We need a kerosene hurricane lantern for homes and market stalls that lose power or never had it. People hang it over a table or counter, so most of the light should go down, and they carry it outside, so it has to stay lit in a 10 m/s wind and live with rain. One fill should last 15 hours. They must be able to light it with an ordinary match without taking the glass out, and clean the glass without tools, with no more than 25 N of hand force anywhere. It should stand on a 15° slope. Handles get jerked, so count on twice the full weight there.

Hanging with the handle up, it has to fit in 250 mm across and 450 mm high, and weigh under 750 g empty. It must take the spares every market sells: the half-inch flat cotton wick, 12.5 by 2 mm, and the common 100 g globe, 84 mm high and 92 mm across, with a 57 mm foot and a 66 mm neck that stands 3 mm above a 30° shoulder.

Plan on 100,000 a year at a factory cost of 4 dollars. We're a housewares factory: plating, enamelling, presses, wire forming, spinning, turning, welding and soldering are in house, with a small die-casting and moulding hall. Glass, rubber, textiles, tube and fasteners come from regional suppliers.

---

**What the brief fixes**

- Fuel: I estimate that a half-inch flat wick burns about 16 ml an hour. Fifteen hours need 240 ml; I aim for 330 ml, or 20 hours.
- Handle: 750 g plus 330 ml at 0.8 g/ml is 1.0 kg, or 10 N. Doubled, that is 20 N.
- Wind decides the layout; cost and mass decide the material.

**Keeping the flame in wind**

1. *Cold blast.* The simplest lamp takes air through holes below the flame, but a gust then presses on the inlet and not equally on the outlet. Returning air from the top of the globe through side tubes cures that, but sends burnt gas back to the flame. I draw fresh air in beside the chimney, near the outlet, so wind presses on both. It enters a collar from below and through twenty 3 mm holes, runs down two tubes into a chamber in the tank's dome, and rises to the burner. A sleeve inside the collar breaks up gusts and keeps the hot chimney apart from the fresh air.

2. *The tubes are the frame.* Separate posts would add pieces and mass. Bent round tube is the other option, but the path turns at 17 and 23 mm radius with a channel about 15 mm wide, and a 0.35 mm wall would buckle there. Each tube is two pressed halves with a folded seam, which also gives flanges for the handle's ears.

**Mass and gauge**

3. *0.35 mm galvanised steel: DX51D, with its drawing grade DX54D for the deep shells, where the model still lists DX51D.* The lantern weighs 670 g, of which about 180 g is glass, wick and wire. The other 490 g scales with gauge: 0.5 mm sheet would make 880 g and fail, and 0.4 mm would leave only 10 g. One coil gauge for nearly every shell also serves the cost.

**A tank that stands and stays tight**

4. *Wide and low.* An 80 mm tank would need 66 mm of fuel and would tip at 15° with its centre of gravity 40 / tan 15° = 149 mm up. I make the wall 120 mm across and the foot 135 mm. About 29 mm of fuel then gives π × 60² × 29 = 328 ml.

5. *Joints.* A soldered foot would take 424 mm of solder per lantern. A double seam with sealing compound is rolled instead. Solder is kept for the roof between fuel and air, and for the filler neck. The filler's gasket is 1.5 mm thick and squeezed 0.3 mm, or 20%.

**Burner**

6. *Air and wick.* Two jets, 11 by 4.8 mm, lie along the wick's faces, and a slotted cone turns their air against the flame. Two toothed wheels on a wire key bite 0.8 mm into the wick. One turn moves it 2π × 3.2 = 20 mm, and friction holds it.

7. *Removable without tools.* Two lugs on the skirt pass notches in the dome and hook under its rim after a 32° turn. Teeth click into holes. This needs no separate fastener.

**Opening and holding the glass**

8. *A sprung chimney.* Glass varies, so nothing rigid clamps it. The spring has a rate of 0.22 N/mm and is compressed 48 mm, so it presses with 10.6 N, and 1 mm of glass height changes that by only 0.22 N. Pulled up 27 mm, the chimney clears the globe, which then tips back with its plate, held by wire guards.

9. *Lifter.* One cranked 3 mm spring wire raises plate, glass and chimney for lighting. Its handle snaps into a notch in the left tube's seam. Nominally it latches at 46° with 17 mm of lift and 13 N of preload. With the play in its eyes taken up, I estimate 42°, 16 mm and 7 N. One weak spot is open: the notch is 2.3 mm deep and the preload takes 1.1 mm, so the lever must spring 3.4 mm aside to pass the seam. At 13 / 1.1 = 12 N/mm that is 40 N sideways. Whether the wire can give that far, time after time, has to be worked out and tried, and the notch or the lever's bend changed if it can't.

**Light down, handle up**

10. *Shade.* It is 226 mm across and rests on the collar's lip without fasteners; the tubes stop it turning. Using the full 250 mm would add about 25 g and leave no margin.

11. *Handle.* The bail is 2.7 mm mild steel wire. With 20 N at its middle and free hooks, bending is 10 N × 60.5 mm / 1.93 mm³ = 313 MPa, and about 410 MPa inside the tight middle bend. Cold drawing brings such wire to 500 MPa or more. The model lists only S235, so that strength must be added to the wire's specification.

**How the pieces are made**

- Tank, roof, collar, sleeve, crown, burner body, air plate and cone: drawn in stages, trimmed and pierced. Walls open toward the mouth, and most holes follow drawing.
- Chimney: DC01, drawn in four stages with an anneal, then zinc plated, since annealing would ruin galvanising.
- Bottom, globe plate, rain cap, filler cover and shade: shallow draws, with steps, crowns or rims for stiffness.
- Filler neck and plug: drawn cups with a round thread rolled in.
- Tube halves: pressed, with narrow flanges on one and wide ones to fold on the other.
- Wick tube, clips, eyes and hinge sleeve: blanked and folded. Bail eyes: drawn eyelets. Wheels: stamped.
- Bail, ring and key: mild steel wire, formed and zinc plated. Guards, lifter and coil spring: spring steel, with bends no tighter than its ductility allows.
- Bought: globe and wick. The gasket is cut from nitrile sheet.

**Order of assembly**

1. Seam the tube halves and roll in the bail eyes.
2. Set the tubes in dome and collar, and flare their ends from inside while both are open.
3. Solder in roof and filler neck, seam on the bottom, and test for leaks.
4. Push the sleeve into the collar and dimple it.
5. Push up chimney and spring; roll the chimney's neck over the crown.
6. Weld the ring's clips to the rain cap and fold the crown's rim over the cap.
7. Stake the wheels on the key, close the burner round it, thread the wick, and lock the burner in.
8. Join cone, lifter, hinge sleeve and guards to the globe plate; weld the lifter's eyes to the tubes.
9. Raise the chimney and fit the globe.
10. Fit filler cap, bail and shade.

**Check against the brief**

- Wind of 10 m/s, and rain: to be tested. The rain cap overhangs the outlet windows.
- Light thrown down: not shown; the share that the shade turns down has to be worked out, and the spread is to be tested.
- 15 hours: to be tested; 20 hours estimated.
- Lighting by match: to be tested. At 16 mm of lift the plate stands 6 mm above the wick tube.
- Cleaning without tools: met; ring, globe and burner all work by hand.
- Hand force of 25 N: about 17 N at the ring, from 16.6 N of spring plus the chimney's weight. The lifter needs about 8 N at the top of its handle, before friction and the push past the seam; to be tested. That push is 40 N at the notch, above the limit. The handle's length should lessen it, but what is left for the hand, above all when unlatching, is still to be worked out. Wick key, filler cap and burner lock are yet to be measured.
- 15° slope: met. The foot bears at 66.6 mm radius, so the centre of gravity would have to be 249 mm up, almost at the cap.
- Twice full weight: the bail holds by calculation, with 410 MPa against 500, once its wire is specified as drawn; ears and flared tube ends are to be pull-tested.
- Size: met, 226 of 250 mm across and 391 of 450 mm high.
- Mass: met, 670 of 750 g.
- Standard wick and globe: met at the brief's sizes; the wick has 0.4 mm of width to spare, and the globe's 66 mm neck enters a 68.3 mm bell. The guards' hooks leave the foot little room, so market globes must be measured and the hooks set to suit.
- 4 dollars: not costed. One gauge of coil, the tubes as frame, the rolled foot seam and market spares serve it. Material, labour and bought parts have to be added up before release.
- 100,000 a year: not shown; it needs cycle times for pressing, soldering and assembly.

Still open: the wick has no end stops and can be wound off its wheels; the buyer has yet to be asked whether that will do. The latch's preload depends on play in the eyes; its least value over the parts' tolerances has to be worked out, and the eyes narrowed if the lever could slip free.

Two hazards remain, and the model below still lacks the warning that each needs. Both needs are missed until the letters' size, depth and place are worked out. The tank breathes through a 1 mm hole, so the lantern leaks if laid down, and that beside a flame. Common hurricane lanterns do so too; before release, the tank must be stamped with a warning to keep it upright and never leave it burning unwatched.

The filled lantern weighs 9.2 N, less than the spring's 10.6 N, so it can be lifted gently by the ring, but a jerk opens the chimney and frees hot glass. Before release, the rain cap must be stamped to say that the ring only opens the chimney, and that the lantern is carried and hung by its bail.

design.py (build123d, millimetres) builds the pieces and their assembly, and ends with product, the parts list, where each made piece names the folder of its shop programs. Its other words: bodies: what moves as one, the first standing still; joins: how the copies of a body hold; joints: a tree, each at 0 in the pose drawn; stops: copies that meet at the end of a range; loops: pins that close a linkage; couples: gears, screws, belts and cables; followers: pushed along until they touch; springs: their two ends; order: each copy with the way it comes from, and how far; show: about six seconds of the product at work; along: threaded on before the wire is fixed; bends: pressed aside as the other moves; yearly: how many are made in a year; spec: the ratings, loads, sizes and flows of such a product; turn: leaves its place by turning; aside: pushed off its place meanwhile.

FILE: design.py
"""Cold-blast hurricane lantern with a reflector shade, pressed from galvanised sheet."""
from functools import cache
from itertools import pairwise
from math import acos, atan2, copysign, cos, degrees, radians, remainder, sin, tan, tau

from build123d import *


def polar(radius, angle):
    return radius * cos(radians(angle)), radius * sin(radians(angle))


def rise(run, angle):
    return run * tan(radians(angle))


def both_sides(rows):
    """Rows that run toward x = 0, followed by their mirror image."""
    return rows + [(-x, *rest) for x, *rest in rows[::-1] if x]


def shifted(rows, by):
    """The profile that runs parallel to the rows, so far to their right."""
    ways = [atan2(b[1] - a[1], b[0] - a[0]) for a, b in pairwise(rows)]
    out = []
    for (x, y, r), before, after in zip(rows, ways[:1] + ways, ways + ways[-1:]):
        half = remainder(after - before, tau) / 2
        dx, dy = polar(by / cos(half), degrees(before + half) - 90)
        out.append((x + dx, y + dy, r and r + by * copysign(1, half)))
    return out


# A profile is rows of (radius, height, corner radius), with the sheet on their right.
# A wire is rows of (x, y, z, bend radius). A ring of holes is (number, diameter, radius).
T, PLAY = 0.35, 0.05  # sheet, and the gap of a soldered lap
THROUGH = 70  # a cut that passes right through

# Tank; it holds 330 ml below the filler neck
FOOT_R, TANK_R, STEP_R, OPENING_R, DOME_Z, SEAM_H = 67.5, 60, 53, 20.5, 59, 4.4
# The foot is a double seam of five layers: the hooks overlap 2.8, and sealing compound fills the voids at their tips
SEAM_R, SEAM_VOID, FOLD, FLOOR_Z = FOOT_R - 3 * T, 0.25, 0.15, 4
DOME = [(OPENING_R, DOME_Z, 0), (26.8, DOME_Z, 1.2), (27.8, 58.2, 1), (41.5, 54, 58), (STEP_R, 43.6, 2)]
SHOULDER = [(STEP_R, 40, 0), (STEP_R, 37.5, 1), (TANK_R, 33, 11)]
FOOT = [(TANK_R, 14.2, 1.5), (64.6, 9.6, 10), (SEAM_R, 4.8, 2),
        (SEAM_R, 2 * T, FOLD), (SEAM_R + T, 2 * T, FOLD), (SEAM_R + T, SEAM_H - T - SEAM_VOID, 0)]
TANK = [*DOME, *SHOULDER[1:], *FOOT]
BOTTOM = [(0, FLOOR_Z, 0), (40, FLOOR_Z, 4), (43, FLOOR_Z + 1.5, 4), (SEAM_R - T, FLOOR_Z + 1.5, 1.2), (SEAM_R - T, T, FOLD + T),
          (FOOT_R - T, T, FOLD + T), (FOOT_R - T, SEAM_H - T, FOLD), (SEAM_R + T, SEAM_H - T, FOLD),
          (SEAM_R + T, 2 * T + SEAM_VOID, 0)]
# The roof parts the fuel from the air chamber; its flange stops under the tank's shoulder
ROOF_R, ROOF_FLANGE, SOCKET_R = STEP_R - T - PLAY, (55.8, 35.7, 0), 14
ROOF = [(SOCKET_R + T, 57.5, 0), (SOCKET_R + T, 49.5, 3), (ROOF_R, 41.4, 1.6),
        *shifted([*SHOULDER[:2], ROOF_FLANGE], T + PLAY)[1:]]

# Filler, measured along its own axis from the top of the cap
FILLER = Pos(0, -41, 60.5) * Rot(12, 0, 0)
WELL_R, WELL_DEPTH, WELL_DRAFT, WELL_EDGE = 13.5, 13.8, 18, 1.1  # sunk in the dome, with a floor square to the neck
WELL = [(0, -WELL_DEPTH, 0), (WELL_R, -WELL_DEPTH, 1), (WELL_R + rise(WELL_DEPTH, WELL_DRAFT), 0, 0)]
PITCH, THREAD_DEPTH, THREAD_TOP, NECK_R, NECK_TURNS = 2.3, 0.7, -3.6, 11.8, 4
CAP_R, CAP_H, RIBS, RIB, RIB_TOP, RIB_H = 15, 3.6, 48, (0.3, 0.6), -0.8, 2.2
NECK_L, PLUG_L, PLUG_R, PLUG_TURNS, SKIRT_R, SKIRT_H = 26, 12.5, 11.25, 3, 13.7, 2.7
SPOUT_R, SPOUT_Z = 9.5, 3 * PLAY - WELL_DEPTH  # the neck stands in the well; its plain spout passes dome and roof
GASKET_D, GASKET_BORE, GASKET_T, GASKET_SQUEEZE = 26.6, 22, 1.5, 0.3  # stretched on the plug
LIP_Z, NECK_CORE, PLUG_CORE = GASKET_SQUEEZE - GASKET_T - 3 * T, NECK_R - THREAD_DEPTH, PLUG_R - THREAD_DEPTH
NECK = [(GASKET_D / 2, LIP_Z, 0), (NECK_R, LIP_Z, 0.5), (NECK_R, THREAD_TOP, 0),
        (NECK_CORE, THREAD_TOP - NECK_TURNS * PITCH, 0), (NECK_CORE, SPOUT_Z, 2 * T), (SPOUT_R, SPOUT_Z, T), (SPOUT_R, -NECK_L, 0)]
PLUG = [(CAP_R - T, -SKIRT_H, 0), (SKIRT_R, -SKIRT_H, 2 * T), (SKIRT_R, -2 * T, T), (PLUG_R, -2 * T, T), (PLUG_R, THREAD_TOP, 0),
        (PLUG_CORE, THREAD_TOP - PLUG_TURNS * PITCH, 0), (PLUG_CORE, -PLUG_L, 1.6), (0, -PLUG_L, 0)]
COVER = [(0, -T, 0), (9, -T, 1), (10.4, 0, 1), (CAP_R, 0, 1.2), (CAP_R, -CAP_H, 0.9), (13.9, -CAP_H, 0)]

# Burner, from the top of the dome, on which its skirt stands, with its key along x
BURNER_TURN, BURNER_R, SEAT_H = -35, 22.4, 19.3
BURNER_H, BURNER_NECK_R = 27.5, 14.4  # the tapered neck centres the cone as the globe comes down
# Bayonet: two lugs pass notches in the dome, and are turned until its rim meets the root of their slits
BURNER_SWING, LUG_W, LUG_H, LUG_ROOT, LUG_NOTCH_R = 32, 15, 2.6, 4.2, 22.9
LUG_NOTCH = (degrees(acos(LUG_W / 2 / (BURNER_R - T))) - BURNER_SWING, degrees(acos(LUG_ROOT / BURNER_R)))
# Each curved lug bends and twists 0.2, at 5 N, as its tooth passes under the rim; then it clicks into a hole
TOOTH_X, DETENT_D, DETENT_ANGLE = -6, 1.6, 107
LUG_SLIT = [(TOOTH_X - 2, T, 0), (LUG_ROOT, T, T), (LUG_ROOT, -0.6, T), (TOOTH_X + 1, -1.1, 0.4), (TOOTH_X, -0.05, 0.4),
            (TOOTH_X - 2, -1.1, 0)]
DETENTS = [polar(BURNER_R - T / 2, BURNER_TURN + DETENT_ANGLE + side) for side in (0, 180)]
BODY = [(0, BURNER_H, 0), (8.5, BURNER_H, 1.6), (BURNER_NECK_R, 21.5, 2), (BURNER_NECK_R, SEAT_H, 0.6), (19.4, SEAT_H, 2),
        (20.6, 7.8, 1), (BURNER_R, 6.5, 1.2), (BURNER_R, -LUG_H, 0)]
JET, JET_Y, AIR_HOLES = (11, 4.8, 2.3), 4.6, (24, 3.2, 18.2)  # a jet along each face of the wick
CUP_R, CUP_Z, AIR_Z, AIR_RIM = SOCKET_R - T - 0.1, -7.5, 0.7, BURNER_R - 2 * T  # the cup plugs the roof's socket
AIR_PLATE = [(0, CUP_Z, 0), (CUP_R, CUP_Z, 1.2), (CUP_R, AIR_Z, 1.4), (AIR_RIM, AIR_Z, 0.8), (AIR_RIM, 5.9, 0)]
VENT_D, VENT_Y = 1, 7  # the tank breathes here, and drips run back
STAKES, STAKE_H, STAKE, STAKE_HOLE_D = range(65, 360, 120), 3.3, (1.5, 0.4), 2.4  # dimples in the body, and their holes in the air plate's rim
WICK_W, WICK_T, WICK_TIP_R, WICK_TOP = 12.5, 2, 5, 103  # standard half-inch flat wick
WICK_DOWN, WICK_UP = 15, 40  # it has no stops; its slack tail, which lies on the tank's floor, is left off
WICK_BORE, WICK_TUBE_L, TAB_W = WICK_W + 0.4, 37, 11.8  # the tube stands in the cup, with two tabs folded under it
WICK_TUBE = both_sides([(PLAY, -WICK_T / 2, 0), (WICK_BORE / 2, -WICK_T / 2, T), (WICK_BORE / 2, WICK_T / 2, T)])
TAB = [(WICK_T / 2 + T, 0, 0), (WICK_T / 2 + T, -T, FOLD), (3.5, -T, 0)]
TOP_SLOT, CUP_SLOT = ((length, WICK_T + 2 * (T + PLAY), 2 * T) for length in (WICK_BORE + 2 * (T + PLAY), WICK_BORE))
KEY_WIRE, KEY_Y, KEY_H, KEY_SLOT, LOOP_X, LOOP_R, LOOP_TILT = 2, 4.2, 3, 2.2, 51, 7, -37
KEY_TIP, KEY_EARS = -24, (2.8, 1.1, 2.2)
RIM_FORK, SKIRT_FORK = 60, -90  # the ways in which the key's slots open: air plate and body shut it in between them
LOOP = [(*polar(LOOP_R / cos(radians(20)), 180), 2.5),
        *((*polar(LOOP_R / cos(radians(40)), angle), LOOP_R - 0.1) for angle in (120, 40, -40, -120)), (*polar(LOOP_R, -160), 0)]
KEY = [(KEY_TIP, 0, 0, 0), *((LOOP_X + x, *polar(y, LOOP_TILT), r) for x, y, r in LOOP)]
WHEEL_R, WHEEL_ROOT, WHEEL_T, WHEEL_TEETH = 4, 3.1, 0.6, 12  # the teeth bite 0.8 into the wick
WHEEL_X, WHEEL_KEYWAYS, WHEEL_WINDOW = 3, (2.3, KEY_EARS[1]), (1.2, 7.5, 0.4)
WHEEL_PLACES = [Plane.YZ.offset(x).location for x in (-WHEEL_X, WHEEL_X)]
WHEEL = [polar(WHEEL_ROOT if k % 2 else WHEEL_R, 180 * k / WHEEL_TEETH) for k in range(2 * WHEEL_TEETH)]

# Globe plate, cone and guards, from the plate's underside; the globe from its foot
PLATE_Z, PLATE_R, CONE_R, CONE_H, FLAME_SLOT = DOME_Z + SEAT_H + T, 31.8, 15, 20, (15, 5.5)
PLATE = [(CONE_R + T, T, 0), (PLATE_R - T, T, 0.8), (PLATE_R - T, 5.4, 0)]
PLATE_HOLES = (24, 2.5, 24)
CONE = [(0, CONE_H, 0), (11.3, CONE_H, 9.5), (12.3, 10.7, 0.8), (13.6, 10, 1.2), (CONE_R, 5.4, 3), (CONE_R, 0, T), (18.2, 0, 0)]
GLOBE_FOOT_R, GLOBE_H, GLOBE_SLOPE = 28.5, 81, 30
GLASS, GLOBE_NECK_R, GLOBE_NECK_H = 1.8, 33, 3
GLOBE = [(GLOBE_NECK_R, GLOBE_H + GLOBE_NECK_H, 0), (GLOBE_NECK_R, GLOBE_H, 2),
         (43.6, GLOBE_H - rise(43.6 - GLOBE_NECK_R, GLOBE_SLOPE), 8), (46.5, 14.5, 16), (GLOBE_FOOT_R, 9, 3), (GLOBE_FOOT_R, 0, 0)]
GUARD_WIRE, GUARD_HOLE_D, GUARD_ANGLE, GUARD_H, RIM_HOLE, RIM_HOLE_D = 2, 2.8, 25, 3.2, 270, 2
GUARD_HOLES = [side + way * (GUARD_ANGLE + 1.5) for side in (0, 180) for way in (-1, 1)]
GUARD_BEND = 2 * GUARD_WIRE  # the hooks take the tightest bend of spring wire
# Half a guard: angle round the globe, radius, height, bend radius, and the step out where it crosses over the other
GUARD_HOOK = [(GUARD_ANGLE + 9, 30, GUARD_H, 0, 0), (GUARD_ANGLE, 29.7, GUARD_H, GUARD_BEND, 0)]  # inside the rim
GUARD_HALF = [*GUARD_HOOK, (GUARD_ANGLE, 36.8, GUARD_H, GUARD_BEND, 0), (47, 47.3, 19.3, 16, 0), (54, 47.4, 38, 27, 0.5),
              (78, 47.6, 51, 40, 2.3), (117, 50.4, 60, 44, 2.3), (161, 48.1, 63.5, 42, 0)]
GUARD = [*((*polar(r + step, -angle), z, bend) for angle, r, z, bend, step in GUARD_HALF),
         *((*polar(r, angle), z, bend) for angle, r, z, bend, _ in GUARD_HALF[::-1])]

# Chimney, from the globe's shoulder, on which its lip centres itself
CHIMNEY_Z, CHIMNEY_H, CHIMNEY_R, BELL_R, LIP_R = PLATE_Z + T + GLOBE_H, 80, 23.5, 34.5, 37.2
FLUE_R, BELL_H, PULL, DROP = 20, 16, 27, 3.9
LIP = [(r, T / cos(radians(GLOBE_SLOPE)) - rise(r - GLOBE_NECK_R, GLOBE_SLOPE), 0.8) for r in (BELL_R, 36.6)]
CHIMNEY = [(FLUE_R + 2, CHIMNEY_H + T, 0), (FLUE_R, CHIMNEY_H + T, 0.15), (FLUE_R, CHIMNEY_H, 0.15), (CHIMNEY_R, CHIMNEY_H, 1.2),
           (CHIMNEY_R, BELL_H, 1), (BELL_R, BELL_H, 5), *LIP, (LIP_R, LIP[-1][1], 0)]
SPRING_D, SPRING_WIRE, SPRING_COILS, SPRING_FREE, SPRING_L = 53, 1.8, 3.5, 96, 48  # 11 N at rest, 17 N pulled up
SPRING_Z = CHIMNEY_Z + BELL_H

# Crown and rain cap, from the top of the chimney; the ring from its pivots
CROWN_Z, RAIN_CAP_R, RAIN_CAP_H, LEG_H = CHIMNEY_Z + CHIMNEY_H, 34.1, 20.2, 10.4
RAIN_CAP = [(0, RAIN_CAP_H, 0), (19, RAIN_CAP_H, 3), (21, 19, 2), (28.1, 17.7, 15), (RAIN_CAP_R, 14.7, 2), (RAIN_CAP_R, 12.1, 0)]
CROWN = [(FLUE_R + 0.1, T, 0), (24.6, T, 1.4), (25.4, LEG_H, 1.2), (RAIN_CAP_R, LEG_H, 1.6), RAIN_CAP[-2], (31.5, 16, 0)]
WINDOW = [(RAIN_CAP_R, 4.2, 0), (21.7, 4.2, 2), (21.2, 9.6, 0.4), (RAIN_CAP_R, 9.6, 0)]  # a notch, as seen from the side
NOTCHES, NOTCH_D, NOTCH_H = range(-4, 356, 40), 1.6, 14
RING_WIRE, RING_Z = 2, CROWN_Z + RAIN_CAP_H + 1.1
RING = both_sides([(2, 0, 6, 0), (2, 0, 0, 2), (9.6, 0, 0, 2), (16.8, 0, 19, 8), (0, 0, 23, 33)])

# Collar and shade, from the collar's lip; the sleeve from the spring's seat
COLLAR_Z, COLLAR_H, COLLAR_TOP_R, COLLAR_R, BRIM_R, GUIDE_R = 197, 39.2, 32, 32.8, 41, CHIMNEY_R + 0.3
COLLAR = [(GUIDE_R, COLLAR_H, 0), (24.6, COLLAR_H, 2), (COLLAR_TOP_R, 37.6, 4), (COLLAR_TOP_R, 19.3, 1.5), (COLLAR_R, 17.7, 1.5),
          (COLLAR_R, 6, 1.2), (BRIM_R, 3.3, 1.5), (BRIM_R, -T, T), (BRIM_R + 3, -T, 0)]
COLLAR_FLATS = 84  # across the lip, which is trimmed flat where the tubes' seams pass
INTAKES, DIMPLE_H, DIMPLE_R, DIMPLE_DEPTH = (20, 3, 26.8), 13, 3.9, 0.9
SLEEVE_R, SLEEVE_H, SLEEVE_SKIRT, SLEEVE_FLATS = 27.8, 8.5, 2.8, 57.6  # second guide, spring seat and baffle
GUIDE_H = 10  # the chimney slides in a drawn neck, which keeps its heat from the fresh air
SLEEVE = [(GUIDE_R + T, GUIDE_H, 0), (GUIDE_R + T, T, 0.8), (SLEEVE_R, T, 1.2), (SLEEVE_R, -SLEEVE_H, 0.8),
          (COLLAR_R - T, -SLEEVE_H, 1.3), (COLLAR_R - T, -SLEEVE_H - SLEEVE_SKIRT, 0)]
SHADE_R, SHADE_H = 113, 28.6
SHADE = [(BRIM_R + 0.5, 0, 0), (77, 0, 38), (93.5, -16.7, 1.5), (103, -17.2, 3), (108.8, -22, 15), (SHADE_R, -27.3, 1.5),
         (SHADE_R, -SHADE_H, 2 * T), (111, -SHADE_H, 0)]  # the rim is curled under
SHADE_SLOT = (137, 16)  # passes over bail and eyes

# Side tubes: rows of (x, z, radius) in the plane of the frame
PORT_H, KNEE_X, KNEE_Z, TUBE_LEAN, FOOT_SLOPE, TUBE_END_X = 18, 69, 61, 7, 18, 29
FLANGE_W, CHANNEL_W, TUBE_H, HEM = 9, 7.7, 7.4, 1
PORT_Z = COLLAR_Z + PORT_H
TUBE_SECTION = both_sides([(-CHANNEL_W, T, 0), (-7.1, T, 0.5), (-6.3, 5.3, 4.6), (-2.2, 6.7, 0.6), (-1.6, TUBE_H, 0.9)])


def tube_x(z):
    return KNEE_X - rise(z - KNEE_Z, TUBE_LEAN)


TUBE = ((TUBE_END_X, PORT_Z, 0), (tube_x(PORT_Z), PORT_Z, 17), (KNEE_X, KNEE_Z, 23),
        (TUBE_END_X, KNEE_Z - rise(KNEE_X - TUBE_END_X, FOOT_SLOPE), 0))
EYE_X, EYE_Z, EYE_D, EYE_RIM, EAR_Z = 60.5, 214.5, 8, 5, 205
INNER_EDGE = shifted(TUBE, FLANGE_W)
OUTER_EDGE = [(TUBE_END_X, PORT_Z + FLANGE_W, 0), (43, PORT_Z + FLANGE_W, 25), (50.8, 218.9, 2.5), (66.7, 222.6, 6.4),
              (67.1, 210.6, 6.4), (tube_x(EAR_Z) + FLANGE_W / cos(radians(TUBE_LEAN)), EAR_Z, 2.5), *shifted(TUBE, -FLANGE_W)[2:]]
EYELET = [(EYE_RIM, T, 0), (EYE_D / 2 - 0.15, T, 0.3), (EYE_D / 2 - 0.15, -T, 0.3), (EYE_RIM, -T, 0)]
BEAD_T, BEAD_W = 2, 2
LATCH_Z, LATCH_FLOOR, LATCH = 88.4, 7.2, (6, 4.2, T)  # a notch 2.3 deep: its undercut top catches the lever, its foot stops it
PORT_R, PORT_REACH, SPIGOT, FLARE = 7.85, 18, 2.8, 1
# Each end: the wall that it enters, the line that its bead lies on, the plane of its port, and the port's half length
COLLAR_END = ([(r, COLLAR_Z + z, corner) for r, z, corner in COLLAR[2:6]], [(COLLAR_R + PLAY, PORT_Z + z, 0) for z in (15, -15)],
              Plane((SLEEVE_R, 0, PORT_Z), (0, 1, 0), (1, 0, 0)), PORT_R)
DOME_END = (TANK[2:6], shifted([*TANK[2:4], (55.2, 41.6, 0)], -PLAY), Plane((40.6, 0, 42), (0, 1, 0)), 9.3)

# Bail, from the middle of its hooks
BAIL_WIRE, HOOK, HOOK_BEND = 2.7, 4.3, 4.2
BAIL = both_sides([(EYE_X, -2.3, HOOK, 0), (EYE_X, HOOK, HOOK, HOOK_BEND), (EYE_X, HOOK, -HOOK, HOOK_BEND),
                   (EYE_X, -HOOK, -HOOK, HOOK_BEND), (61.5, -HOOK, 21, 30), (59, 0, 37, 30), (59.7, 0, 82, 200),
                   (65, 0, 159.5, 49), (6.5, 0, 167, 6), (0, 0, 173, 4.5)])

# Saddles over a wire: width, thickness, inside span, inside height, length over the feet
CLIP, CLIP_X, LIFTER_EYE, SADDLE_BEND = (4.4, 0.6, 2.2, 2.2, 16), 5.8, (3, 1, 3.7, 3.7, 14), 0.9

# Lifter, with its pivots on the x axis; one eye lies before the right tube, the other behind the left
PIVOT_Z, LIFTER_WIRE = 82.5, 3
LIFTER_EYE_Z = PIVOT_Z + 0.15  # the wire lies on the bottom of its eyes
BEND = 2 * LIFTER_WIRE  # the tightest bend of spring wire
SKEW = -degrees(atan2(TUBE_H + LIFTER_EYE[3] / 2, tube_x(PIVOT_Z)))
CRANK_Y, CRANK_Z, LEVER_LEAN, THROW, TILT = 28, PLATE_Z - LIFTER_WIRE / 2 - PIVOT_Z, 23, 50, 113.7
LIFT = CRANK_Y * sin(radians(THROW)) + CRANK_Z * (cos(radians(THROW)) - 1)
# The crank travels in a sleeve, which is welded under the globe plate and behind its rim
HINGE_W, HINGE_FOOT, HINGE_Y, HINGE_H = 12, 16, 20.3, LIFTER_WIRE + 0.3
HINGE = [(HINGE_FOOT, 0, 0), (HINGE_Y, 0, 2 * T), (HINGE_Y, -HINGE_H, SADDLE_BEND), (PLATE_R, -HINGE_H, SADDLE_BEND), (PLATE_R, 5, 0)]
LEVER_L, LEVER_X = 54.5, -57.8  # bent 1.1 further out than the notch lets it sit: it presses in with 13 N
LEVER = [(-55, 41, 0), (-64.9, LEVER_L, BEND), (-46.1, LEVER_L, BEND), (-50.5, 19.5, 15), (LEVER_X, 9.5, BEND), (LEVER_X, 0, BEND)]
HAIRPIN = [(-77, 0, 0, BEND), (-77, 5.5, -10, BEND), (-21, 22, -10, BEND)]  # the wire can slide 3 in the left eye
ARCH = [(48.5, 0, -7, 9), (48.7, 0, 11.5, BEND), (59.3, 0, 11.5, BEND), (62.5, 0, 0, BEND),  # its foot bears against the right eye
        (71, 0, 0, BEND), (73, -2, 1, 0)]
LIFTER = [*((x, *polar(up, 90 + LEVER_LEAN), r) for x, up, r in LEVER), *HAIRPIN,
          *both_sides([(-HINGE_W / 2 - 0.6, CRANK_Y, CRANK_Z, BEND)]), *ARCH]


def bent(rows):
    """Straights and arcs through the rows."""
    points, radii = [row[:-1] for row in rows], [row[-1] for row in rows[1:-1]]
    return FilletPolyline(points, radius=radii) if radii else Line(points)


def enclosed(rows):
    """The face between a profile and the line from its end to its start."""
    with BuildSketch() as section:
        with BuildLine():
            bent(rows)
            Line(rows[0][:2], rows[-1][:2])
        make_face()
    return section.face()


def between(rows, others):
    """The face between two profiles."""
    with BuildSketch() as section:
        with BuildLine():
            bent(rows)
            bent(others)
            for end in (0, -1):
                Line(rows[end][:2], others[end][:2])
        make_face()
    return section.face()


def shell(rows, t=T):
    with BuildPart() as part:
        revolve(Plane.XZ * between(rows, shifted(rows, t)), Axis.Z)
    return part.part


def lathed(rows, back):
    """The round solid between a profile and the height back."""
    with BuildPart() as part:
        revolve(Plane.XZ * between(rows, [(rows[0][0], back, 0), (rows[-1][0], back, 0)]), Axis.Z)
    return part.part


def wire(rows, d):
    with BuildPart() as part:
        with BuildLine() as path:
            bent(rows)
        with BuildSketch(Plane(rows[0][:3], z_dir=Vector(rows[1][:3]) - Vector(rows[0][:3]))):
            Circle(d / 2)
        sweep(path=path.wire())
    return part.part


def saddle_rows(t, span, height, length):
    return both_sides([(length / 2, 0, 0), (span / 2, 0, 2 * t), (span / 2, height, SADDLE_BEND)])


def strip(rows, width, t=T):
    with BuildPart() as part:
        extrude(Plane.YZ * between(rows, shifted(rows, t)), width / 2, both=True)
    return part.part


def saddle(width, t, *sizes):
    return strip(saddle_rows(t, *sizes), width, t)


def ring_of_holes(count, d, radius):
    with PolarLocations(radius, count):
        Hole(d / 2)

def radial_holes(angles, d, z):
    with BuildSketch(*(Plane((0, 0, z), z_dir=polar(1, angle)) for angle in angles)) as holes:
        Circle(d / 2)
    extrude(holes.sketch, THROUGH, mode=Mode.SUBTRACT)


def dimples(angles, wall_r, z, radius, depth):
    centres = [(*polar(wall_r + radius - depth, angle), z) for angle in angles]
    with BuildPart() as bumps:
        with Locations(centres):
            Sphere(radius + T)
        Cylinder(wall_r - T / 2, THROUGH, mode=Mode.INTERSECT)
    add(bumps.part)
    with Locations(centres):
        Sphere(radius, mode=Mode.SUBTRACT)


def port(plane, half_length, grow=0):
    """The opening of a wall for a side tube."""
    with BuildPart() as opening:
        with BuildSketch(plane):
            Circle(PORT_R + grow) if half_length == PORT_R else Ellipse(PORT_R + grow, half_length + grow)
        extrude(amount=PORT_REACH)
    return opening.part

def with_well(solid, inset):
    """A solid shape of the dome, so far under its skin, with the filler's well sunk in it."""
    with BuildPart() as dome:
        add(solid)
        add(FILLER * lathed(shifted(WELL, inset), CAP_H), mode=Mode.SUBTRACT)
        fillet(dome.edges(Select.NEW), WELL_EDGE - inset)
    return dome.part


def lug_notches():
    with BuildSketch() as notch:
        Polygon((0, 0), *(polar(STEP_R, BURNER_TURN + angle) for angle in LUG_NOTCH), align=None)
        Circle(LUG_NOTCH_R, mode=Mode.INTERSECT)
        Circle(SOCKET_R, mode=Mode.SUBTRACT)
    return twice(notch.face())


def make_tank(foot=FOOT):
    with BuildPart() as tank:
        for inset, mode in ((0, Mode.ADD), (T, Mode.SUBTRACT)):
            add(with_well(lathed(shifted([*DOME, (STEP_R, SEAM_H, 0)], inset), 0), inset), mode=mode)
        split(bisect_by=Plane.XY.offset(SHOULDER[0][1]))
        add(shell([*SHOULDER, *foot]))
        with PolarLocations(0, 2):
            add(port(*DOME_END[2:]), mode=Mode.SUBTRACT)
        with Locations(FILLER):
            Hole(SPOUT_R + PLAY, NECK_L)
        with BuildSketch():
            add(lug_notches())
            with Locations(DETENTS):
                Circle(DETENT_D / 2)
        extrude(amount=THROUGH, mode=Mode.SUBTRACT)
    return tank.part


def make_tank_bottom():
    return shell(BOTTOM)


def make_tank_roof():
    with BuildPart() as roof:
        add(shell(ROOF))
        Cylinder(ROOF[-1][0] - T, 2 * THROUGH, mode=Mode.INTERSECT)  # the flange is trimmed along the axis
        with Locations(FILLER):
            Hole(SPOUT_R + PLAY)
    return roof.part


def threaded(rows, turns):
    """A shell with a round right-hand thread rolled into its wall: a circle that winds about the axis."""
    top, steps = [z for _, z, _ in rows].index(THREAD_TOP), 6 * turns
    with BuildPart() as part:
        for k in range(steps + 1):
            run_in, run_out = min(k / 3, 1), min((steps - k) / 3, 1)
            radius = rows[top][0] - THREAD_DEPTH / 2 * (1 + run_in - run_out)
            with BuildSketch(Plane.XY.offset(THREAD_TOP - PITCH * k / 6)):
                with Locations(polar(THREAD_DEPTH / 2 * run_in * run_out, -60 * k)):
                    Circle(radius)
                    Circle(radius - T, mode=Mode.SUBTRACT)
        loft()
        add([shell(rows[:top + 1]), shell(rows[top + 1:])])
    return part.part


def make_filler_neck():
    return threaded(NECK, NECK_TURNS)


def make_filler_plug():
    return threaded(PLUG, PLUG_TURNS)


def make_filler_cover():
    with BuildPart() as cover:
        add(shell(COVER))
        with BuildSketch(Plane.XY.offset(RIB_TOP)):
            with PolarLocations(CAP_R, RIBS):
                Ellipse(*RIB)
        extrude(amount=-RIB_H)
    return cover.part


def make_gasket():
    with BuildPart() as gasket:
        with BuildSketch():
            Circle(GASKET_D / 2)
            Circle(GASKET_BORE / 2, mode=Mode.SUBTRACT)
        extrude(amount=GASKET_T)
    return gasket.part


def swept(section, rows):
    """A section swept from the collar down a side tube."""
    with BuildPart() as part:
        with BuildLine(Plane.XZ) as path:
            bent(rows)
        sweep(Plane((rows[0][0], 0, rows[0][1]), x_dir=(0, 0, -1), z_dir=(1, 0, 0)) * section, path.wire())
    return part.part


def behind(wall, depth):
    """The face that reaches from so far behind a wall to the axis."""
    return between(shifted(wall, depth), [(0, wall[0][1], 0), (0, wall[-1][1] - PORT_REACH, 0)])


@cache
def tube_form(inset, path=TUBE):
    """The solid shape of half a side tube, so far under its skin: a ribbed channel with a bead at each end."""
    with BuildPart() as form:
        add(swept(between(shifted(TUBE_SECTION, inset), [(-CHANNEL_W, -T, 0), (CHANNEL_W, -T, 0)]), path))
        for _, line, *opening in (COLLAR_END, DOME_END):
            with BuildPart() as bead:
                extrude(Plane.XZ * between(shifted(line, -inset), shifted(line, inset - BEAD_T)), PORT_REACH, both=True)
                add(Pos(BEAD_T / 2, 0) * port(*opening, BEAD_W - inset), mode=Mode.INTERSECT)
                rim = max(bead.faces(), key=lambda face: sum(edge.length for edge in face.edges()))
                fillet(rim.edges(), 2 * T - inset)
        split(bisect_by=Plane.ZX)
    return form.part


def seam_gaps(width):
    """Where a tube has no seam: at both ends."""
    with BuildPart() as gaps:
        with BuildSketch(Plane.XZ):
            add([behind(COLLAR_END[1], -width), behind(DOME_END[1], -width)])
        extrude(amount=PORT_REACH, both=True)
    return gaps.part


def latch_notch():
    with BuildSketch(Plane.XZ) as notch:
        with Locations(Pos(tube_x(LATCH_Z), LATCH_Z) * Rot(0, 0, TUBE_LEAN) * Pos(-LATCH_FLOOR, 0)):
            RectangleRounded(*LATCH, align=Align.MAX)
    extrude(notch.sketch, PORT_REACH, both=True, mode=Mode.SUBTRACT)


def pressed_half(wider=0):
    """Half a side tube as it leaves the press, with flat flanges and the ear for the bail."""
    with BuildPart() as half:
        with BuildSketch(Plane.XZ):
            add(between(shifted(INNER_EDGE, wider), shifted(OUTER_EDGE, -wider)))
            with Locations((EYE_X, EYE_Z)):
                Circle(EYE_D / 2, mode=Mode.SUBTRACT)
        extrude(amount=-T)
        add(seam_gaps(BEAD_T / 2), mode=Mode.SUBTRACT)
        add(tube_form(0))
        add(tube_form(T), mode=Mode.SUBTRACT)
        latch_notch()
        extrude(Plane.XZ * behind(DOME_END[1], SPIGOT), PORT_REACH, both=True, mode=Mode.SUBTRACT)
    return half.part


@cache
def flared_half():
    """Half a side tube in the frame: each end is swelled to fill its port, and flared behind the wall.

    The collar curves away from the flat bead, so there the end is also upset before the wall.
    """
    with BuildPart() as half:
        add(pressed_half())
        for (wall, _, *opening), lips in ((COLLAR_END, (T, -T)), (DOME_END, (T,))):
            revolve(Plane.XZ * behind(wall, 2 * T), Axis.Z, mode=Mode.SUBTRACT)
            for depth in (0, *lips):
                with BuildPart():
                    add(shell(shifted(wall, depth)))
                    add(port(*opening, FLARE if depth else 0), mode=Mode.INTERSECT)
                    split(bisect_by=Plane.ZX)
                    add(tube_form(T / 2), mode=Mode.SUBTRACT)
    return half.part


def make_plain_tube_half():
    return mirror(flared_half(), Plane.XZ)


def make_hemmed_tube_half():
    with BuildPart() as half:
        for edge, outward in ((INNER_EDGE, 1), (OUTER_EDGE, -1)):
            with BuildSketch(mode=Mode.PRIVATE) as hem:
                with Locations((0, -T / 2)):
                    Circle(1.5 * T)
                split(bisect_by=Plane((0, 0, 0), z_dir=(outward, 0, 0)))
                with Locations((-outward * HEM / 2, -1.5 * T)):
                    Rectangle(HEM, T)
            add(swept(hem.face(), edge))
        add(seam_gaps(BEAD_T + 2 * PLAY), mode=Mode.SUBTRACT)
        latch_notch()
        add(flared_half())
    return half.part


def make_bail_eye():
    return shell(EYELET)


def make_collar(dimpled=True):
    with BuildPart() as collar:
        add(shell(COLLAR))
        Box(COLLAR_FLATS, 2 * THROUGH, 2 * THROUGH, mode=Mode.INTERSECT)
        radial_holes((0, 180), 2 * PORT_R, PORT_H)
        ring_of_holes(*INTAKES)
        if dimpled:  # four dimples hold the sleeve up against the step
            dimples(range(45, 360, 90), COLLAR_R, DIMPLE_H, DIMPLE_R, DIMPLE_DEPTH)
    return collar.part


def make_inner_sleeve():
    with BuildPart() as sleeve:
        add(shell(SLEEVE))
        Box(SLEEVE_FLATS, SLEEVE_FLATS, THROUGH, mode=Mode.INTERSECT)  # air passes the baffle at four flats
    return sleeve.part


def make_chimney():
    return shell(CHIMNEY)


def make_spring():
    return shell([(SPRING_D / 2, SPRING_L, 0), (SPRING_D / 2, 0, 0)], SPRING_WIRE)


def make_crown(rows=CROWN):
    with BuildPart() as crown:
        add(shell(rows))
        with BuildSketch(Plane.XZ, Plane.YZ):  # four windows leave four legs
            add(enclosed(WINDOW))
            mirror(about=Plane.YZ)
        extrude(amount=THROUGH, both=True, mode=Mode.SUBTRACT)
        radial_holes(NOTCHES, NOTCH_D, NOTCH_H)
    return crown.part


def make_rain_cap():
    return shell(RAIN_CAP)


def make_ring_clip():
    return saddle(*CLIP)


def make_pull_ring():
    return wire(RING, RING_WIRE)


def make_bail():
    return wire(BAIL, BAIL_WIRE)


def make_shade(rows=SHADE):
    with BuildPart() as shade:
        add(shell(rows))
        with BuildSketch():
            SlotOverall(*SHADE_SLOT)
        extrude(amount=THROUGH, both=True, mode=Mode.SUBTRACT)
    return shade.part


def burner_shell(rows, fork, wick_slot):
    with BuildPart() as part:
        add(shell(rows))
        with BuildSketch(Plane.YZ):  # the key's bearings, open toward the fork's angle
            with Locations(Pos(KEY_Y, KEY_H) * Rot(0, 0, fork) * Pos(KEY_H, 0)):
                SlotCenterToCenter(2 * KEY_H, KEY_SLOT)
        extrude(amount=THROUGH, both=True, mode=Mode.SUBTRACT)
        with BuildSketch():
            RectangleRounded(*wick_slot)
        extrude(amount=THROUGH, both=True, mode=Mode.SUBTRACT)
    return part.part


def make_burner_body(dimpled=True):
    with BuildPart() as body:
        add(burner_shell(BODY, SKIRT_FORK, TOP_SLOT))
        with BuildSketch():
            with Locations((0, -JET_Y), (0, JET_Y)):
                RectangleRounded(*JET)
        extrude(amount=THROUGH, mode=Mode.SUBTRACT)
        with BuildSketch(Plane.XZ):  # the skirt is trimmed to two lugs
            Rectangle(THROUGH, THROUGH, align=(Align.CENTER, Align.MIN))
            RectangleRounded(LUG_W, 2 * LUG_H, 0.8)
        extrude(amount=THROUGH, both=True, mode=Mode.INTERSECT)
        for side in (1, -1):
            slit = Plane((0, 0, 0), (side, 0, 0), (0, -side, 0)) * enclosed(LUG_SLIT)
            extrude(slit, THROUGH, (0, side, 0), mode=Mode.SUBTRACT)
        if dimpled:
            dimples(STAKES, BURNER_R, STAKE_H, *STAKE)
    return body.part


def make_air_plate():
    with BuildPart() as plate:
        add(burner_shell(AIR_PLATE, RIM_FORK, CUP_SLOT))
        ring_of_holes(*AIR_HOLES)
        radial_holes(STAKES, STAKE_HOLE_D, STAKE_H)
        with Locations((0, VENT_Y)):
            Hole(VENT_D / 2)
    return plate.part


def make_wick_tube(tab=TAB):
    with BuildPart() as tube:
        extrude(between(WICK_TUBE, shifted(WICK_TUBE, T)), WICK_TUBE_L, (0, 0, 1))
        add(twice(strip(tab, TAB_W)))
        Box(2 * PLAY, THROUGH, THROUGH, align=(Align.CENTER, Align.MAX, Align.MAX), mode=Mode.SUBTRACT)  # the seam parts one tab
        with BuildSketch(Plane.XZ):
            with Locations([(x, KEY_H - CUP_Z) for x in (-WHEEL_X, WHEEL_X)]):
                RectangleRounded(*WHEEL_WINDOW)
        extrude(amount=-THROUGH, mode=Mode.SUBTRACT)
    return tube.part


def make_wick_key():
    with BuildPart() as pinch:  # staked flat on both sides of a wheel, the wire spreads to ears and into the keyways
        Box(*KEY_EARS)
        Cylinder(KEY_WIRE / 2, WHEEL_T)
        add(make_wick_wheel(), mode=Mode.SUBTRACT)
    with BuildPart() as key:
        add(wire(KEY, KEY_WIRE))
        with Locations(WHEEL_PLACES):
            Cylinder(KEY_WIRE, KEY_EARS[2], mode=Mode.SUBTRACT)
            add(pinch.part)
    return key.part


def wheel_bore():
    with BuildSketch() as bore:
        Circle((KEY_WIRE + PLAY) / 2)
        Rectangle(*WHEEL_KEYWAYS)
    return bore.face()


def make_wick_wheel():
    with BuildPart() as wheel:
        with BuildSketch():
            Polygon(WHEEL, align=None)
            add(wheel_bore(), mode=Mode.SUBTRACT)
        extrude(amount=WHEEL_T / 2, both=True)
    return wheel.part


def make_wick():
    with BuildPart() as wick:
        with BuildSketch():
            SlotOverall(WICK_W, WICK_T)
        extrude(amount=FLOOR_Z + WICK_DOWN - WICK_TOP)
        with BuildSketch(Plane.XZ):  # the tip's corners are trimmed
            RectangleRounded(WICK_W + 1, WICK_TOP, WICK_TIP_R, align=(Align.CENTER, Align.MAX))
        extrude(amount=WICK_T, both=True, mode=Mode.INTERSECT)
    return wick.part


def make_globe_plate():
    with BuildPart() as plate:
        add(shell(PLATE))
        ring_of_holes(*PLATE_HOLES)
        radial_holes(GUARD_HOLES, GUARD_HOLE_D, GUARD_H)
        radial_holes([RIM_HOLE], RIM_HOLE_D, GUARD_H)
    return plate.part


def make_cone():
    with BuildPart() as cone:
        add(shell(CONE))
        with BuildSketch(Plane.YZ):
            with Locations((0, CONE_H)):
                SlotOverall(*FLAME_SLOT, rotation=90)
        extrude(amount=THROUGH, both=True, mode=Mode.SUBTRACT)
        with Locations(Rot(0, 0, SKEW - BURNER_TURN) * Pos(0, HINGE_FOOT - 0.3)):  # a flat on the flange clears the hinge sleeve
            Box(THROUGH, THROUGH, THROUGH, align=(Align.CENTER, Align.MIN, Align.CENTER), mode=Mode.SUBTRACT)
    return cone.part

def make_hinge_sleeve():
    return strip(HINGE, HINGE_W)


def make_guard():
    return wire(GUARD, GUARD_WIRE)

def make_globe():
    return shell(GLOBE, GLASS)


def make_lifter():
    return wire(LIFTER, LIFTER_WIRE)


def make_lifter_eye():
    return saddle(*LIFTER_EYE)


def twice(piece):
    """A piece and its copy on the other side of the lantern."""
    return [Rot(0, 0, angle) * piece for angle in (0, 180)]


BURNER = Pos(0, 0, DOME_Z) * Rot(0, 0, BURNER_TURN)
SHAFT = BURNER * Pos(0, KEY_Y, KEY_H)
PIVOT = Pos(0, 0, PIVOT_Z) * Rot(0, 0, SKEW)

if __name__ == "__main__":
    assembly = Compound(children=[
        Location() * make_tank(),  # Tank-1
        Location() * make_tank_bottom(),  # Tank bottom-1
        Location() * make_tank_roof(),  # Tank roof-1
        FILLER * make_filler_neck(),  # Filler neck-1
        FILLER * make_filler_plug(),  # Filler plug-1
        FILLER * make_filler_cover(),  # Filler cover-1
        FILLER * Pos(0, 0, -2 * T - GASKET_T) * make_gasket(),  # Gasket-1
        *twice(make_plain_tube_half()),  # Plain tube half
        *twice(make_hemmed_tube_half()),  # Hemmed tube half
        *twice(Pos(EYE_X, 0, EYE_Z) * Rot(90, 0, 0) * make_bail_eye()),  # Bail eye
        Pos(0, 0, COLLAR_Z) * make_collar(),  # Collar-1
        Pos(0, 0, SPRING_Z + SPRING_L) * make_inner_sleeve(),  # Inner sleeve-1
        Pos(0, 0, CHIMNEY_Z) * make_chimney(),  # Chimney-1
        Pos(0, 0, SPRING_Z) * make_spring(),  # Spring-1
        Pos(0, 0, CROWN_Z) * Rot(0, 0, 45) * make_crown(),  # Crown-1
        Pos(0, 0, CROWN_Z) * make_rain_cap(),  # Rain cap-1
        *twice(Pos(CLIP_X, 0, CROWN_Z + RAIN_CAP_H) * make_ring_clip()),  # Ring clip
        Pos(0, 0, RING_Z) * make_pull_ring(),  # Pull ring-1
        BURNER * make_burner_body(),  # Burner body-1
        BURNER * make_air_plate(),  # Air plate-1
        BURNER * Pos(0, 0, CUP_Z) * make_wick_tube(),  # Wick tube-1
        SHAFT * make_wick_key(),  # Wick key-1
        *[SHAFT * place * make_wick_wheel() for place in WHEEL_PLACES],  # Wick wheel
        BURNER * Pos(0, 0, WICK_TOP - DOME_Z) * make_wick(),  # Wick-1
        Pos(0, 0, PLATE_Z) * make_globe_plate(),  # Globe plate-1
        BURNER * Pos(0, 0, SEAT_H + T) * make_cone(),  # Cone-1
        PIVOT * Pos(0, 0, PLATE_Z - PIVOT_Z) * make_hinge_sleeve(),  # Hinge sleeve-1
        *twice(Pos(0, 0, PLATE_Z) * make_guard()),  # Guard
        Pos(0, 0, PLATE_Z + T) * make_globe(),  # Globe-1
        PIVOT * make_lifter(),  # Lifter-1
        *twice(Pos(tube_x(LIFTER_EYE_Z), -TUBE_H, LIFTER_EYE_Z) * Rot(90, 0, TUBE_LEAN) * make_lifter_eye()),  # Lifter eye
        Pos(0, 0, EYE_Z + HOOK) * make_bail(),  # Bail-1
        Pos(0, 0, COLLAR_Z) * make_shade(),  # Shade-1
    ])

SHEET = "galvanised steel DX51D"
WIRE = "mild steel S235"
BARE_SHEET, HARD_WIRE, RUBBER = "steel DC01", "spring steel", "rubber NBR"
RIGHT, BACK, UP = Vector(1, 0, 0), Vector(0, 1, 0), Vector(0, 0, 1)
FILLER_AXIS, KEY_AXIS, PIVOT_AXIS = Plane(FILLER).z_dir, Plane(SHAFT).x_dir, Plane(PIVOT).x_dir
KEY_DOWN, KEY_UP = (degrees(travel / (KEY_Y - WICK_T / 2)) for travel in (WICK_DOWN, WICK_UP))
CRANK = (PIVOT * Pos(0, CRANK_Y, CRANK_Z)).position
TOP = ["Chimney-1", "Crown-1", "Rain cap-1", "Ring clip-1", "Ring clip-2"]


def made(names, material=SHEET, finish="zinc steel", **words):
    return {name: {"folder": name.lower().replace(" ", "_"), "material": material, "finish": finish, **words} for name in names}


def joint(name, kind, on, moves, at, axis, **words):
    return {"name": name, "type": kind, "on": on, "moves": moves, "at": at, "axis": axis, **words}


def put(copy, way=UP, travel=70, **words):
    return {"put": [copy], "from": way, "travel": travel, **words}


product = {
    "name": "Hurricane lantern with reflector shade",
    "yearly": 100000,
    "pieces": {
        **made(["Tank roof", "Filler neck", "Filler plug", "Inner sleeve", "Rain cap", "Ring clip", "Air plate", "Wick wheel",
                "Globe plate", "Cone", "Hinge sleeve", "Lifter eye", "Shade"]),
        **made(["Tank", "Tank bottom", "Filler cover", "Plain tube half", "Hemmed tube half", "Bail eye", "Collar", "Crown",
                "Burner body", "Wick tube"], set=True),
        **made(["Chimney"], BARE_SHEET, set=True),
        **made(["Pull ring"], WIRE),
        **made(["Bail", "Wick key"], WIRE, set=True),
        **made(["Guard", "Lifter"], HARD_WIRE, flexible=True),
        **made(["Spring"], HARD_WIRE),
        **made(["Gasket"], RUBBER, "black rubber"),
        "Globe": {"bought": "lantern globe 92 x 84, borosilicate glass", "material": "glass", "finish": "clear", "grams": 100},
        "Wick": {"bought": "flat cotton wick 12.5 x 2", "material": "fabric", "finish": "#e6dcc8 fabric", "grams": 1},
    },
    "bodies": {
        "frame": ["Tank-1"],
        "cap": ["Filler plug-1", "Filler cover-1", "Gasket-1"],
        "burner": ["Burner body-1", "Air plate-1", "Wick tube-1"],
        "key": ["Wick key-1", "Wick wheel-1", "Wick wheel-2"],
        "wick": ["Wick-1"],
        "lifter": ["Lifter-1"],
        "globe": ["Globe plate-1", "Cone-1", "Hinge sleeve-1", "Guard-1", "Guard-2", "Globe-1"],
        "chimney": TOP,
        "ring": ["Pull ring-1"],
        "bail": ["Bail-1"],
    },
    "joins": [  # soft solder and projection welds
        ["Tank roof-1", "Tank-1", "solder"], ["Filler neck-1", "Tank roof-1", "solder"], ["Filler neck-1", "Tank-1", "solder"],
        ["Tank bottom-1", "Tank-1", "crimp"],  # the double seam, rolled against a chuck in the bottom's recess
        ["Filler cover-1", "Filler plug-1", "crimp"],
        *[[f"Hemmed tube half-{n}", f"Plain tube half-{n}", "crimp"] for n in (1, 2)],
        *[[f"Bail eye-{n}", f"{kind} tube half-{n}", "stake"] for n in (1, 2) for kind in ("Plain", "Hemmed")],
        *[[f"{kind} tube half-{n}", wall, "stake"] for n in (1, 2) for kind in ("Plain", "Hemmed")
          for wall in ("Tank-1", "Collar-1")],
        # both feet of an eye are welded at once from outside, an electrode on each, in a jig that sits in the latch notch
        *[[f"Lifter eye-{n}", f"Plain tube half-{n}", "weld"] for n in (1, 2)],
        ["Collar-1", "Inner sleeve-1", "stake"], ["Chimney-1", "Crown-1", "stake"], ["Crown-1", "Rain cap-1", "crimp"],
        *[[f"Ring clip-{n}", "Rain cap-1", "weld"] for n in (1, 2)],
        ["Burner body-1", "Air plate-1", "stake"], ["Wick tube-1", "Air plate-1", "stake"],
        *[["Wick key-1", f"Wick wheel-{n}", "stake"] for n in (1, 2)],
        ["Cone-1", "Globe plate-1", "weld"], ["Hinge sleeve-1", "Globe plate-1", "weld"],
        *[[f"Guard-{n}", "Globe plate-1", "snap"] for n in (1, 2)],  # hooked through the rim, where they can swivel
        ["Shade-1", "Collar-1", "rests"],
    ],
    "joints": [
        joint("filler", "screw", "frame", "cap", FILLER.position, FILLER_AXIS, pitch=PITCH, range=[0, 360 * (NECK_TURNS + 1)],
              comes_out=True, holds_by=["Gasket-1", "Filler neck-1"]),
        # swung to its stop, the lugs stand in their notches, and with the globe tipped back the burner lifts out
        joint("lock", "hinge", "frame", "burner", BURNER.position, UP, range=[-BURNER_SWING, 0],
              holds_by=["Burner body-1", "Tank-1"]),
        joint("key", "hinge", "burner", "key", SHAFT.position, KEY_AXIS, range=[-KEY_UP, KEY_DOWN],
              holds_by=["Wick wheel-1", "Wick-1"]),
        joint("wick", "slide", "burner", "wick", BURNER.position, UP, range=[-WICK_DOWN, WICK_UP]),
        joint("lever", "hinge", "frame", "lifter", PIVOT.position, PIVOT_AXIS, range=[0, THROW],
              holds_by=["Lifter-1", "Hemmed tube half-2"]),
        # it rides on the crank and leans in the chimney; the lifter gives nearly 5, so the latched globe stands 17 up
        joint("globe", "turn-slide", "frame", "globe", CRANK, UP, about=PIVOT_AXIS,
              range={"slide": [0, LIFT], "turn": [-TILT, 0]}, after={"chimney": PULL, "key": KEY_DOWN}),
        joint("chimney", "slide", "frame", "chimney", UP * (COLLAR_Z + COLLAR_H), UP, range=[-DROP, PULL]),
        joint("ring", "hinge", "chimney", "ring", UP * RING_Z, RIGHT, range=[-90, 90], holds_by="hand", posed=True),
        joint("bail", "hinge", "frame", "bail", UP * (EYE_Z + HOOK), RIGHT, slack=True),  # let go, it falls on the shade
    ],
    "stops": [*[{"joint": "lock", "at": end, "between": ["Burner body-1", "Tank-1"]} for end in (-BURNER_SWING, 0)],
              {"joint": "globe.slide", "at": 0, "between": ["Cone-1", "Burner body-1"]},
              {"joint": "globe.turn", "at": -TILT, "between": ["Globe-1", "Tank-1"]},
              {"joint": "chimney", "at": -DROP, "between": ["Crown-1", "Collar-1"]},  # with the globe out
              {"joint": "chimney", "at": PULL, "between": ["Chimney-1", "Collar-1"]}],
    "couples": [{"follows": "wick", "drive": "key", "between": ["Wick-1", "Wick wheel-1"], "friction": True}],
    "loops": [{"between": ["globe", "lifter"], "type": "slot", "at": CRANK, "axis": PIVOT_AXIS, "along": Plane(PIVOT).y_dir}],
    "followers": [{"joint": "chimney", "between": ["Chimney-1", "Globe-1"], "toward": -1}],
    "bends": [["Lifter-1", "Hemmed tube half-2"], ["Lifter-1", "Plain tube half-2"]],  # the lever snaps into the notch at 46 degrees
    "springs": [{"copy": "Spring-1", "from": ["chimney", UP * SPRING_Z], "to": ["frame", UP * (SPRING_Z + SPRING_L)]}],
    "order": [
        put("Tank-1"),
        *[{"group": f"tube {n}", "steps": [put(f"Plain tube half-{n}"), put(f"Hemmed tube half-{n}", way),
                                           put(f"Bail eye-{n}", -way)]} for n, way in ((1, BACK), (2, -BACK))],
        put("Collar-1"),  # in a jig; each tube's foot goes into the dome, and its head swings into the collar
        *[put(f"@tube {n}", [side, 0, rise(1, FOOT_SLOPE)],
              turn={"at": [COLLAR_R * side, 0, 48], "axis": BACK * side, "angle": 2}) for n, side in ((1, 1), (2, -1))],
        # the tubes' ends are flared from inside before tank and collar are closed
        put("Tank roof-1", -UP), put("Filler neck-1", FILLER_AXIS), put("Tank bottom-1", -UP),
        {"put": ["Inner sleeve-1"], "path": [UP * -55, BACK * 120]},
        {"group": "chimney", "steps": [put("Chimney-1"), put("Spring-1")]},
        {"put": ["@chimney"], "path": [UP * -55, BACK * 120]},
        put("Crown-1"),
        {"group": "rain cap", "steps": [put("Rain cap-1"), put("Pull ring-1"),
                                        {"put": ["Ring clip-1", "Ring clip-2"], "path": [UP * 9, BACK * 50]}]},
        put("@rain cap"),
        {"group": "key", "steps": [{"put": ["Wick wheel-1", "Wick wheel-2"]}, put("Wick key-1", KEY_AXIS)]},  # staked on an anvil
        {"group": "burner", "steps": [put("Air plate-1"), put("Wick tube-1"), put("@key", Plane(SHAFT * Rot(RIM_FORK, 0, 0)).y_dir),
                                      put("Burner body-1"), put("Wick-1", -UP)]},
        put("@burner", UP, 50, turn={"at": BURNER.position, "axis": UP, "angle": -BURNER_SWING}),
        {"group": "carrier", "steps": [put("Globe plate-1"), put("Cone-1", -UP), put("Lifter-1", -UP), put("Hinge sleeve-1", -UP),
                                       put("Guard-1", RIGHT), put("Guard-2", -RIGHT)]},
        {"put": ["@carrier"], "path": [UP * 8, [3, 0, 18], BACK * -120]},
        put("Lifter eye-1", -BACK), put("Lifter eye-2", BACK),
        # the globe is pushed into the tipped-back guards and swung upright
        {"put": ["Globe-1"], "path": [UP * 21, BACK * 120], "aside": {copy: UP * PULL for copy in [*TOP, "Pull ring-1"]}},
        {"group": "cap", "steps": [put("Filler plug-1"), put("Filler cover-1", FILLER_AXIS), put("Gasket-1", -FILLER_AXIS)]},
        put("@cap", FILLER_AXIS, PLUG_L, lead=PITCH, at=FILLER.position),
        put("Bail-1", -BACK), put("Shade-1", UP, 230),
    ],
    "spec": {
        "size": [226, 226, 390], "grams": 670, "run_hours": 20,
        "hot": {"Wick-1": 300, "Cone-1": 250, "Wick tube-1": 200, "Burner body-1": 70},
        "work": [{"drive": "lever", "by": "finger", "out": "chimney", "travel": 15},
                 {"drive": "key", "by": "finger", "out": "wick", "travel": 25}],
        "loads": [{"on": "Bail-1", "newtons": 20, "way": UP, "at": UP * 390}, {"joint": "lever", "newtons": 20},
                  {"on": "Pull ring-1", "newtons": 30, "way": UP, "at": UP * 283}],
        "flows": [{"of": "air", "bar": 0, "in": [tube_x(185), 0, 185], "out": UP * SPRING_Z, "bore": 3}],
    },
    "show": [{"move": {"key": 190}, "seconds": 1}, {"move": {"lever": THROW}, "seconds": 1.2}, {"light": True, "seconds": 0.8},
             {"move": {"lever": 0}, "seconds": 1.2}, {"move": {"key": 215}, "seconds": 0.8}, {"move": {"bail": 60}, "seconds": 1}],
}
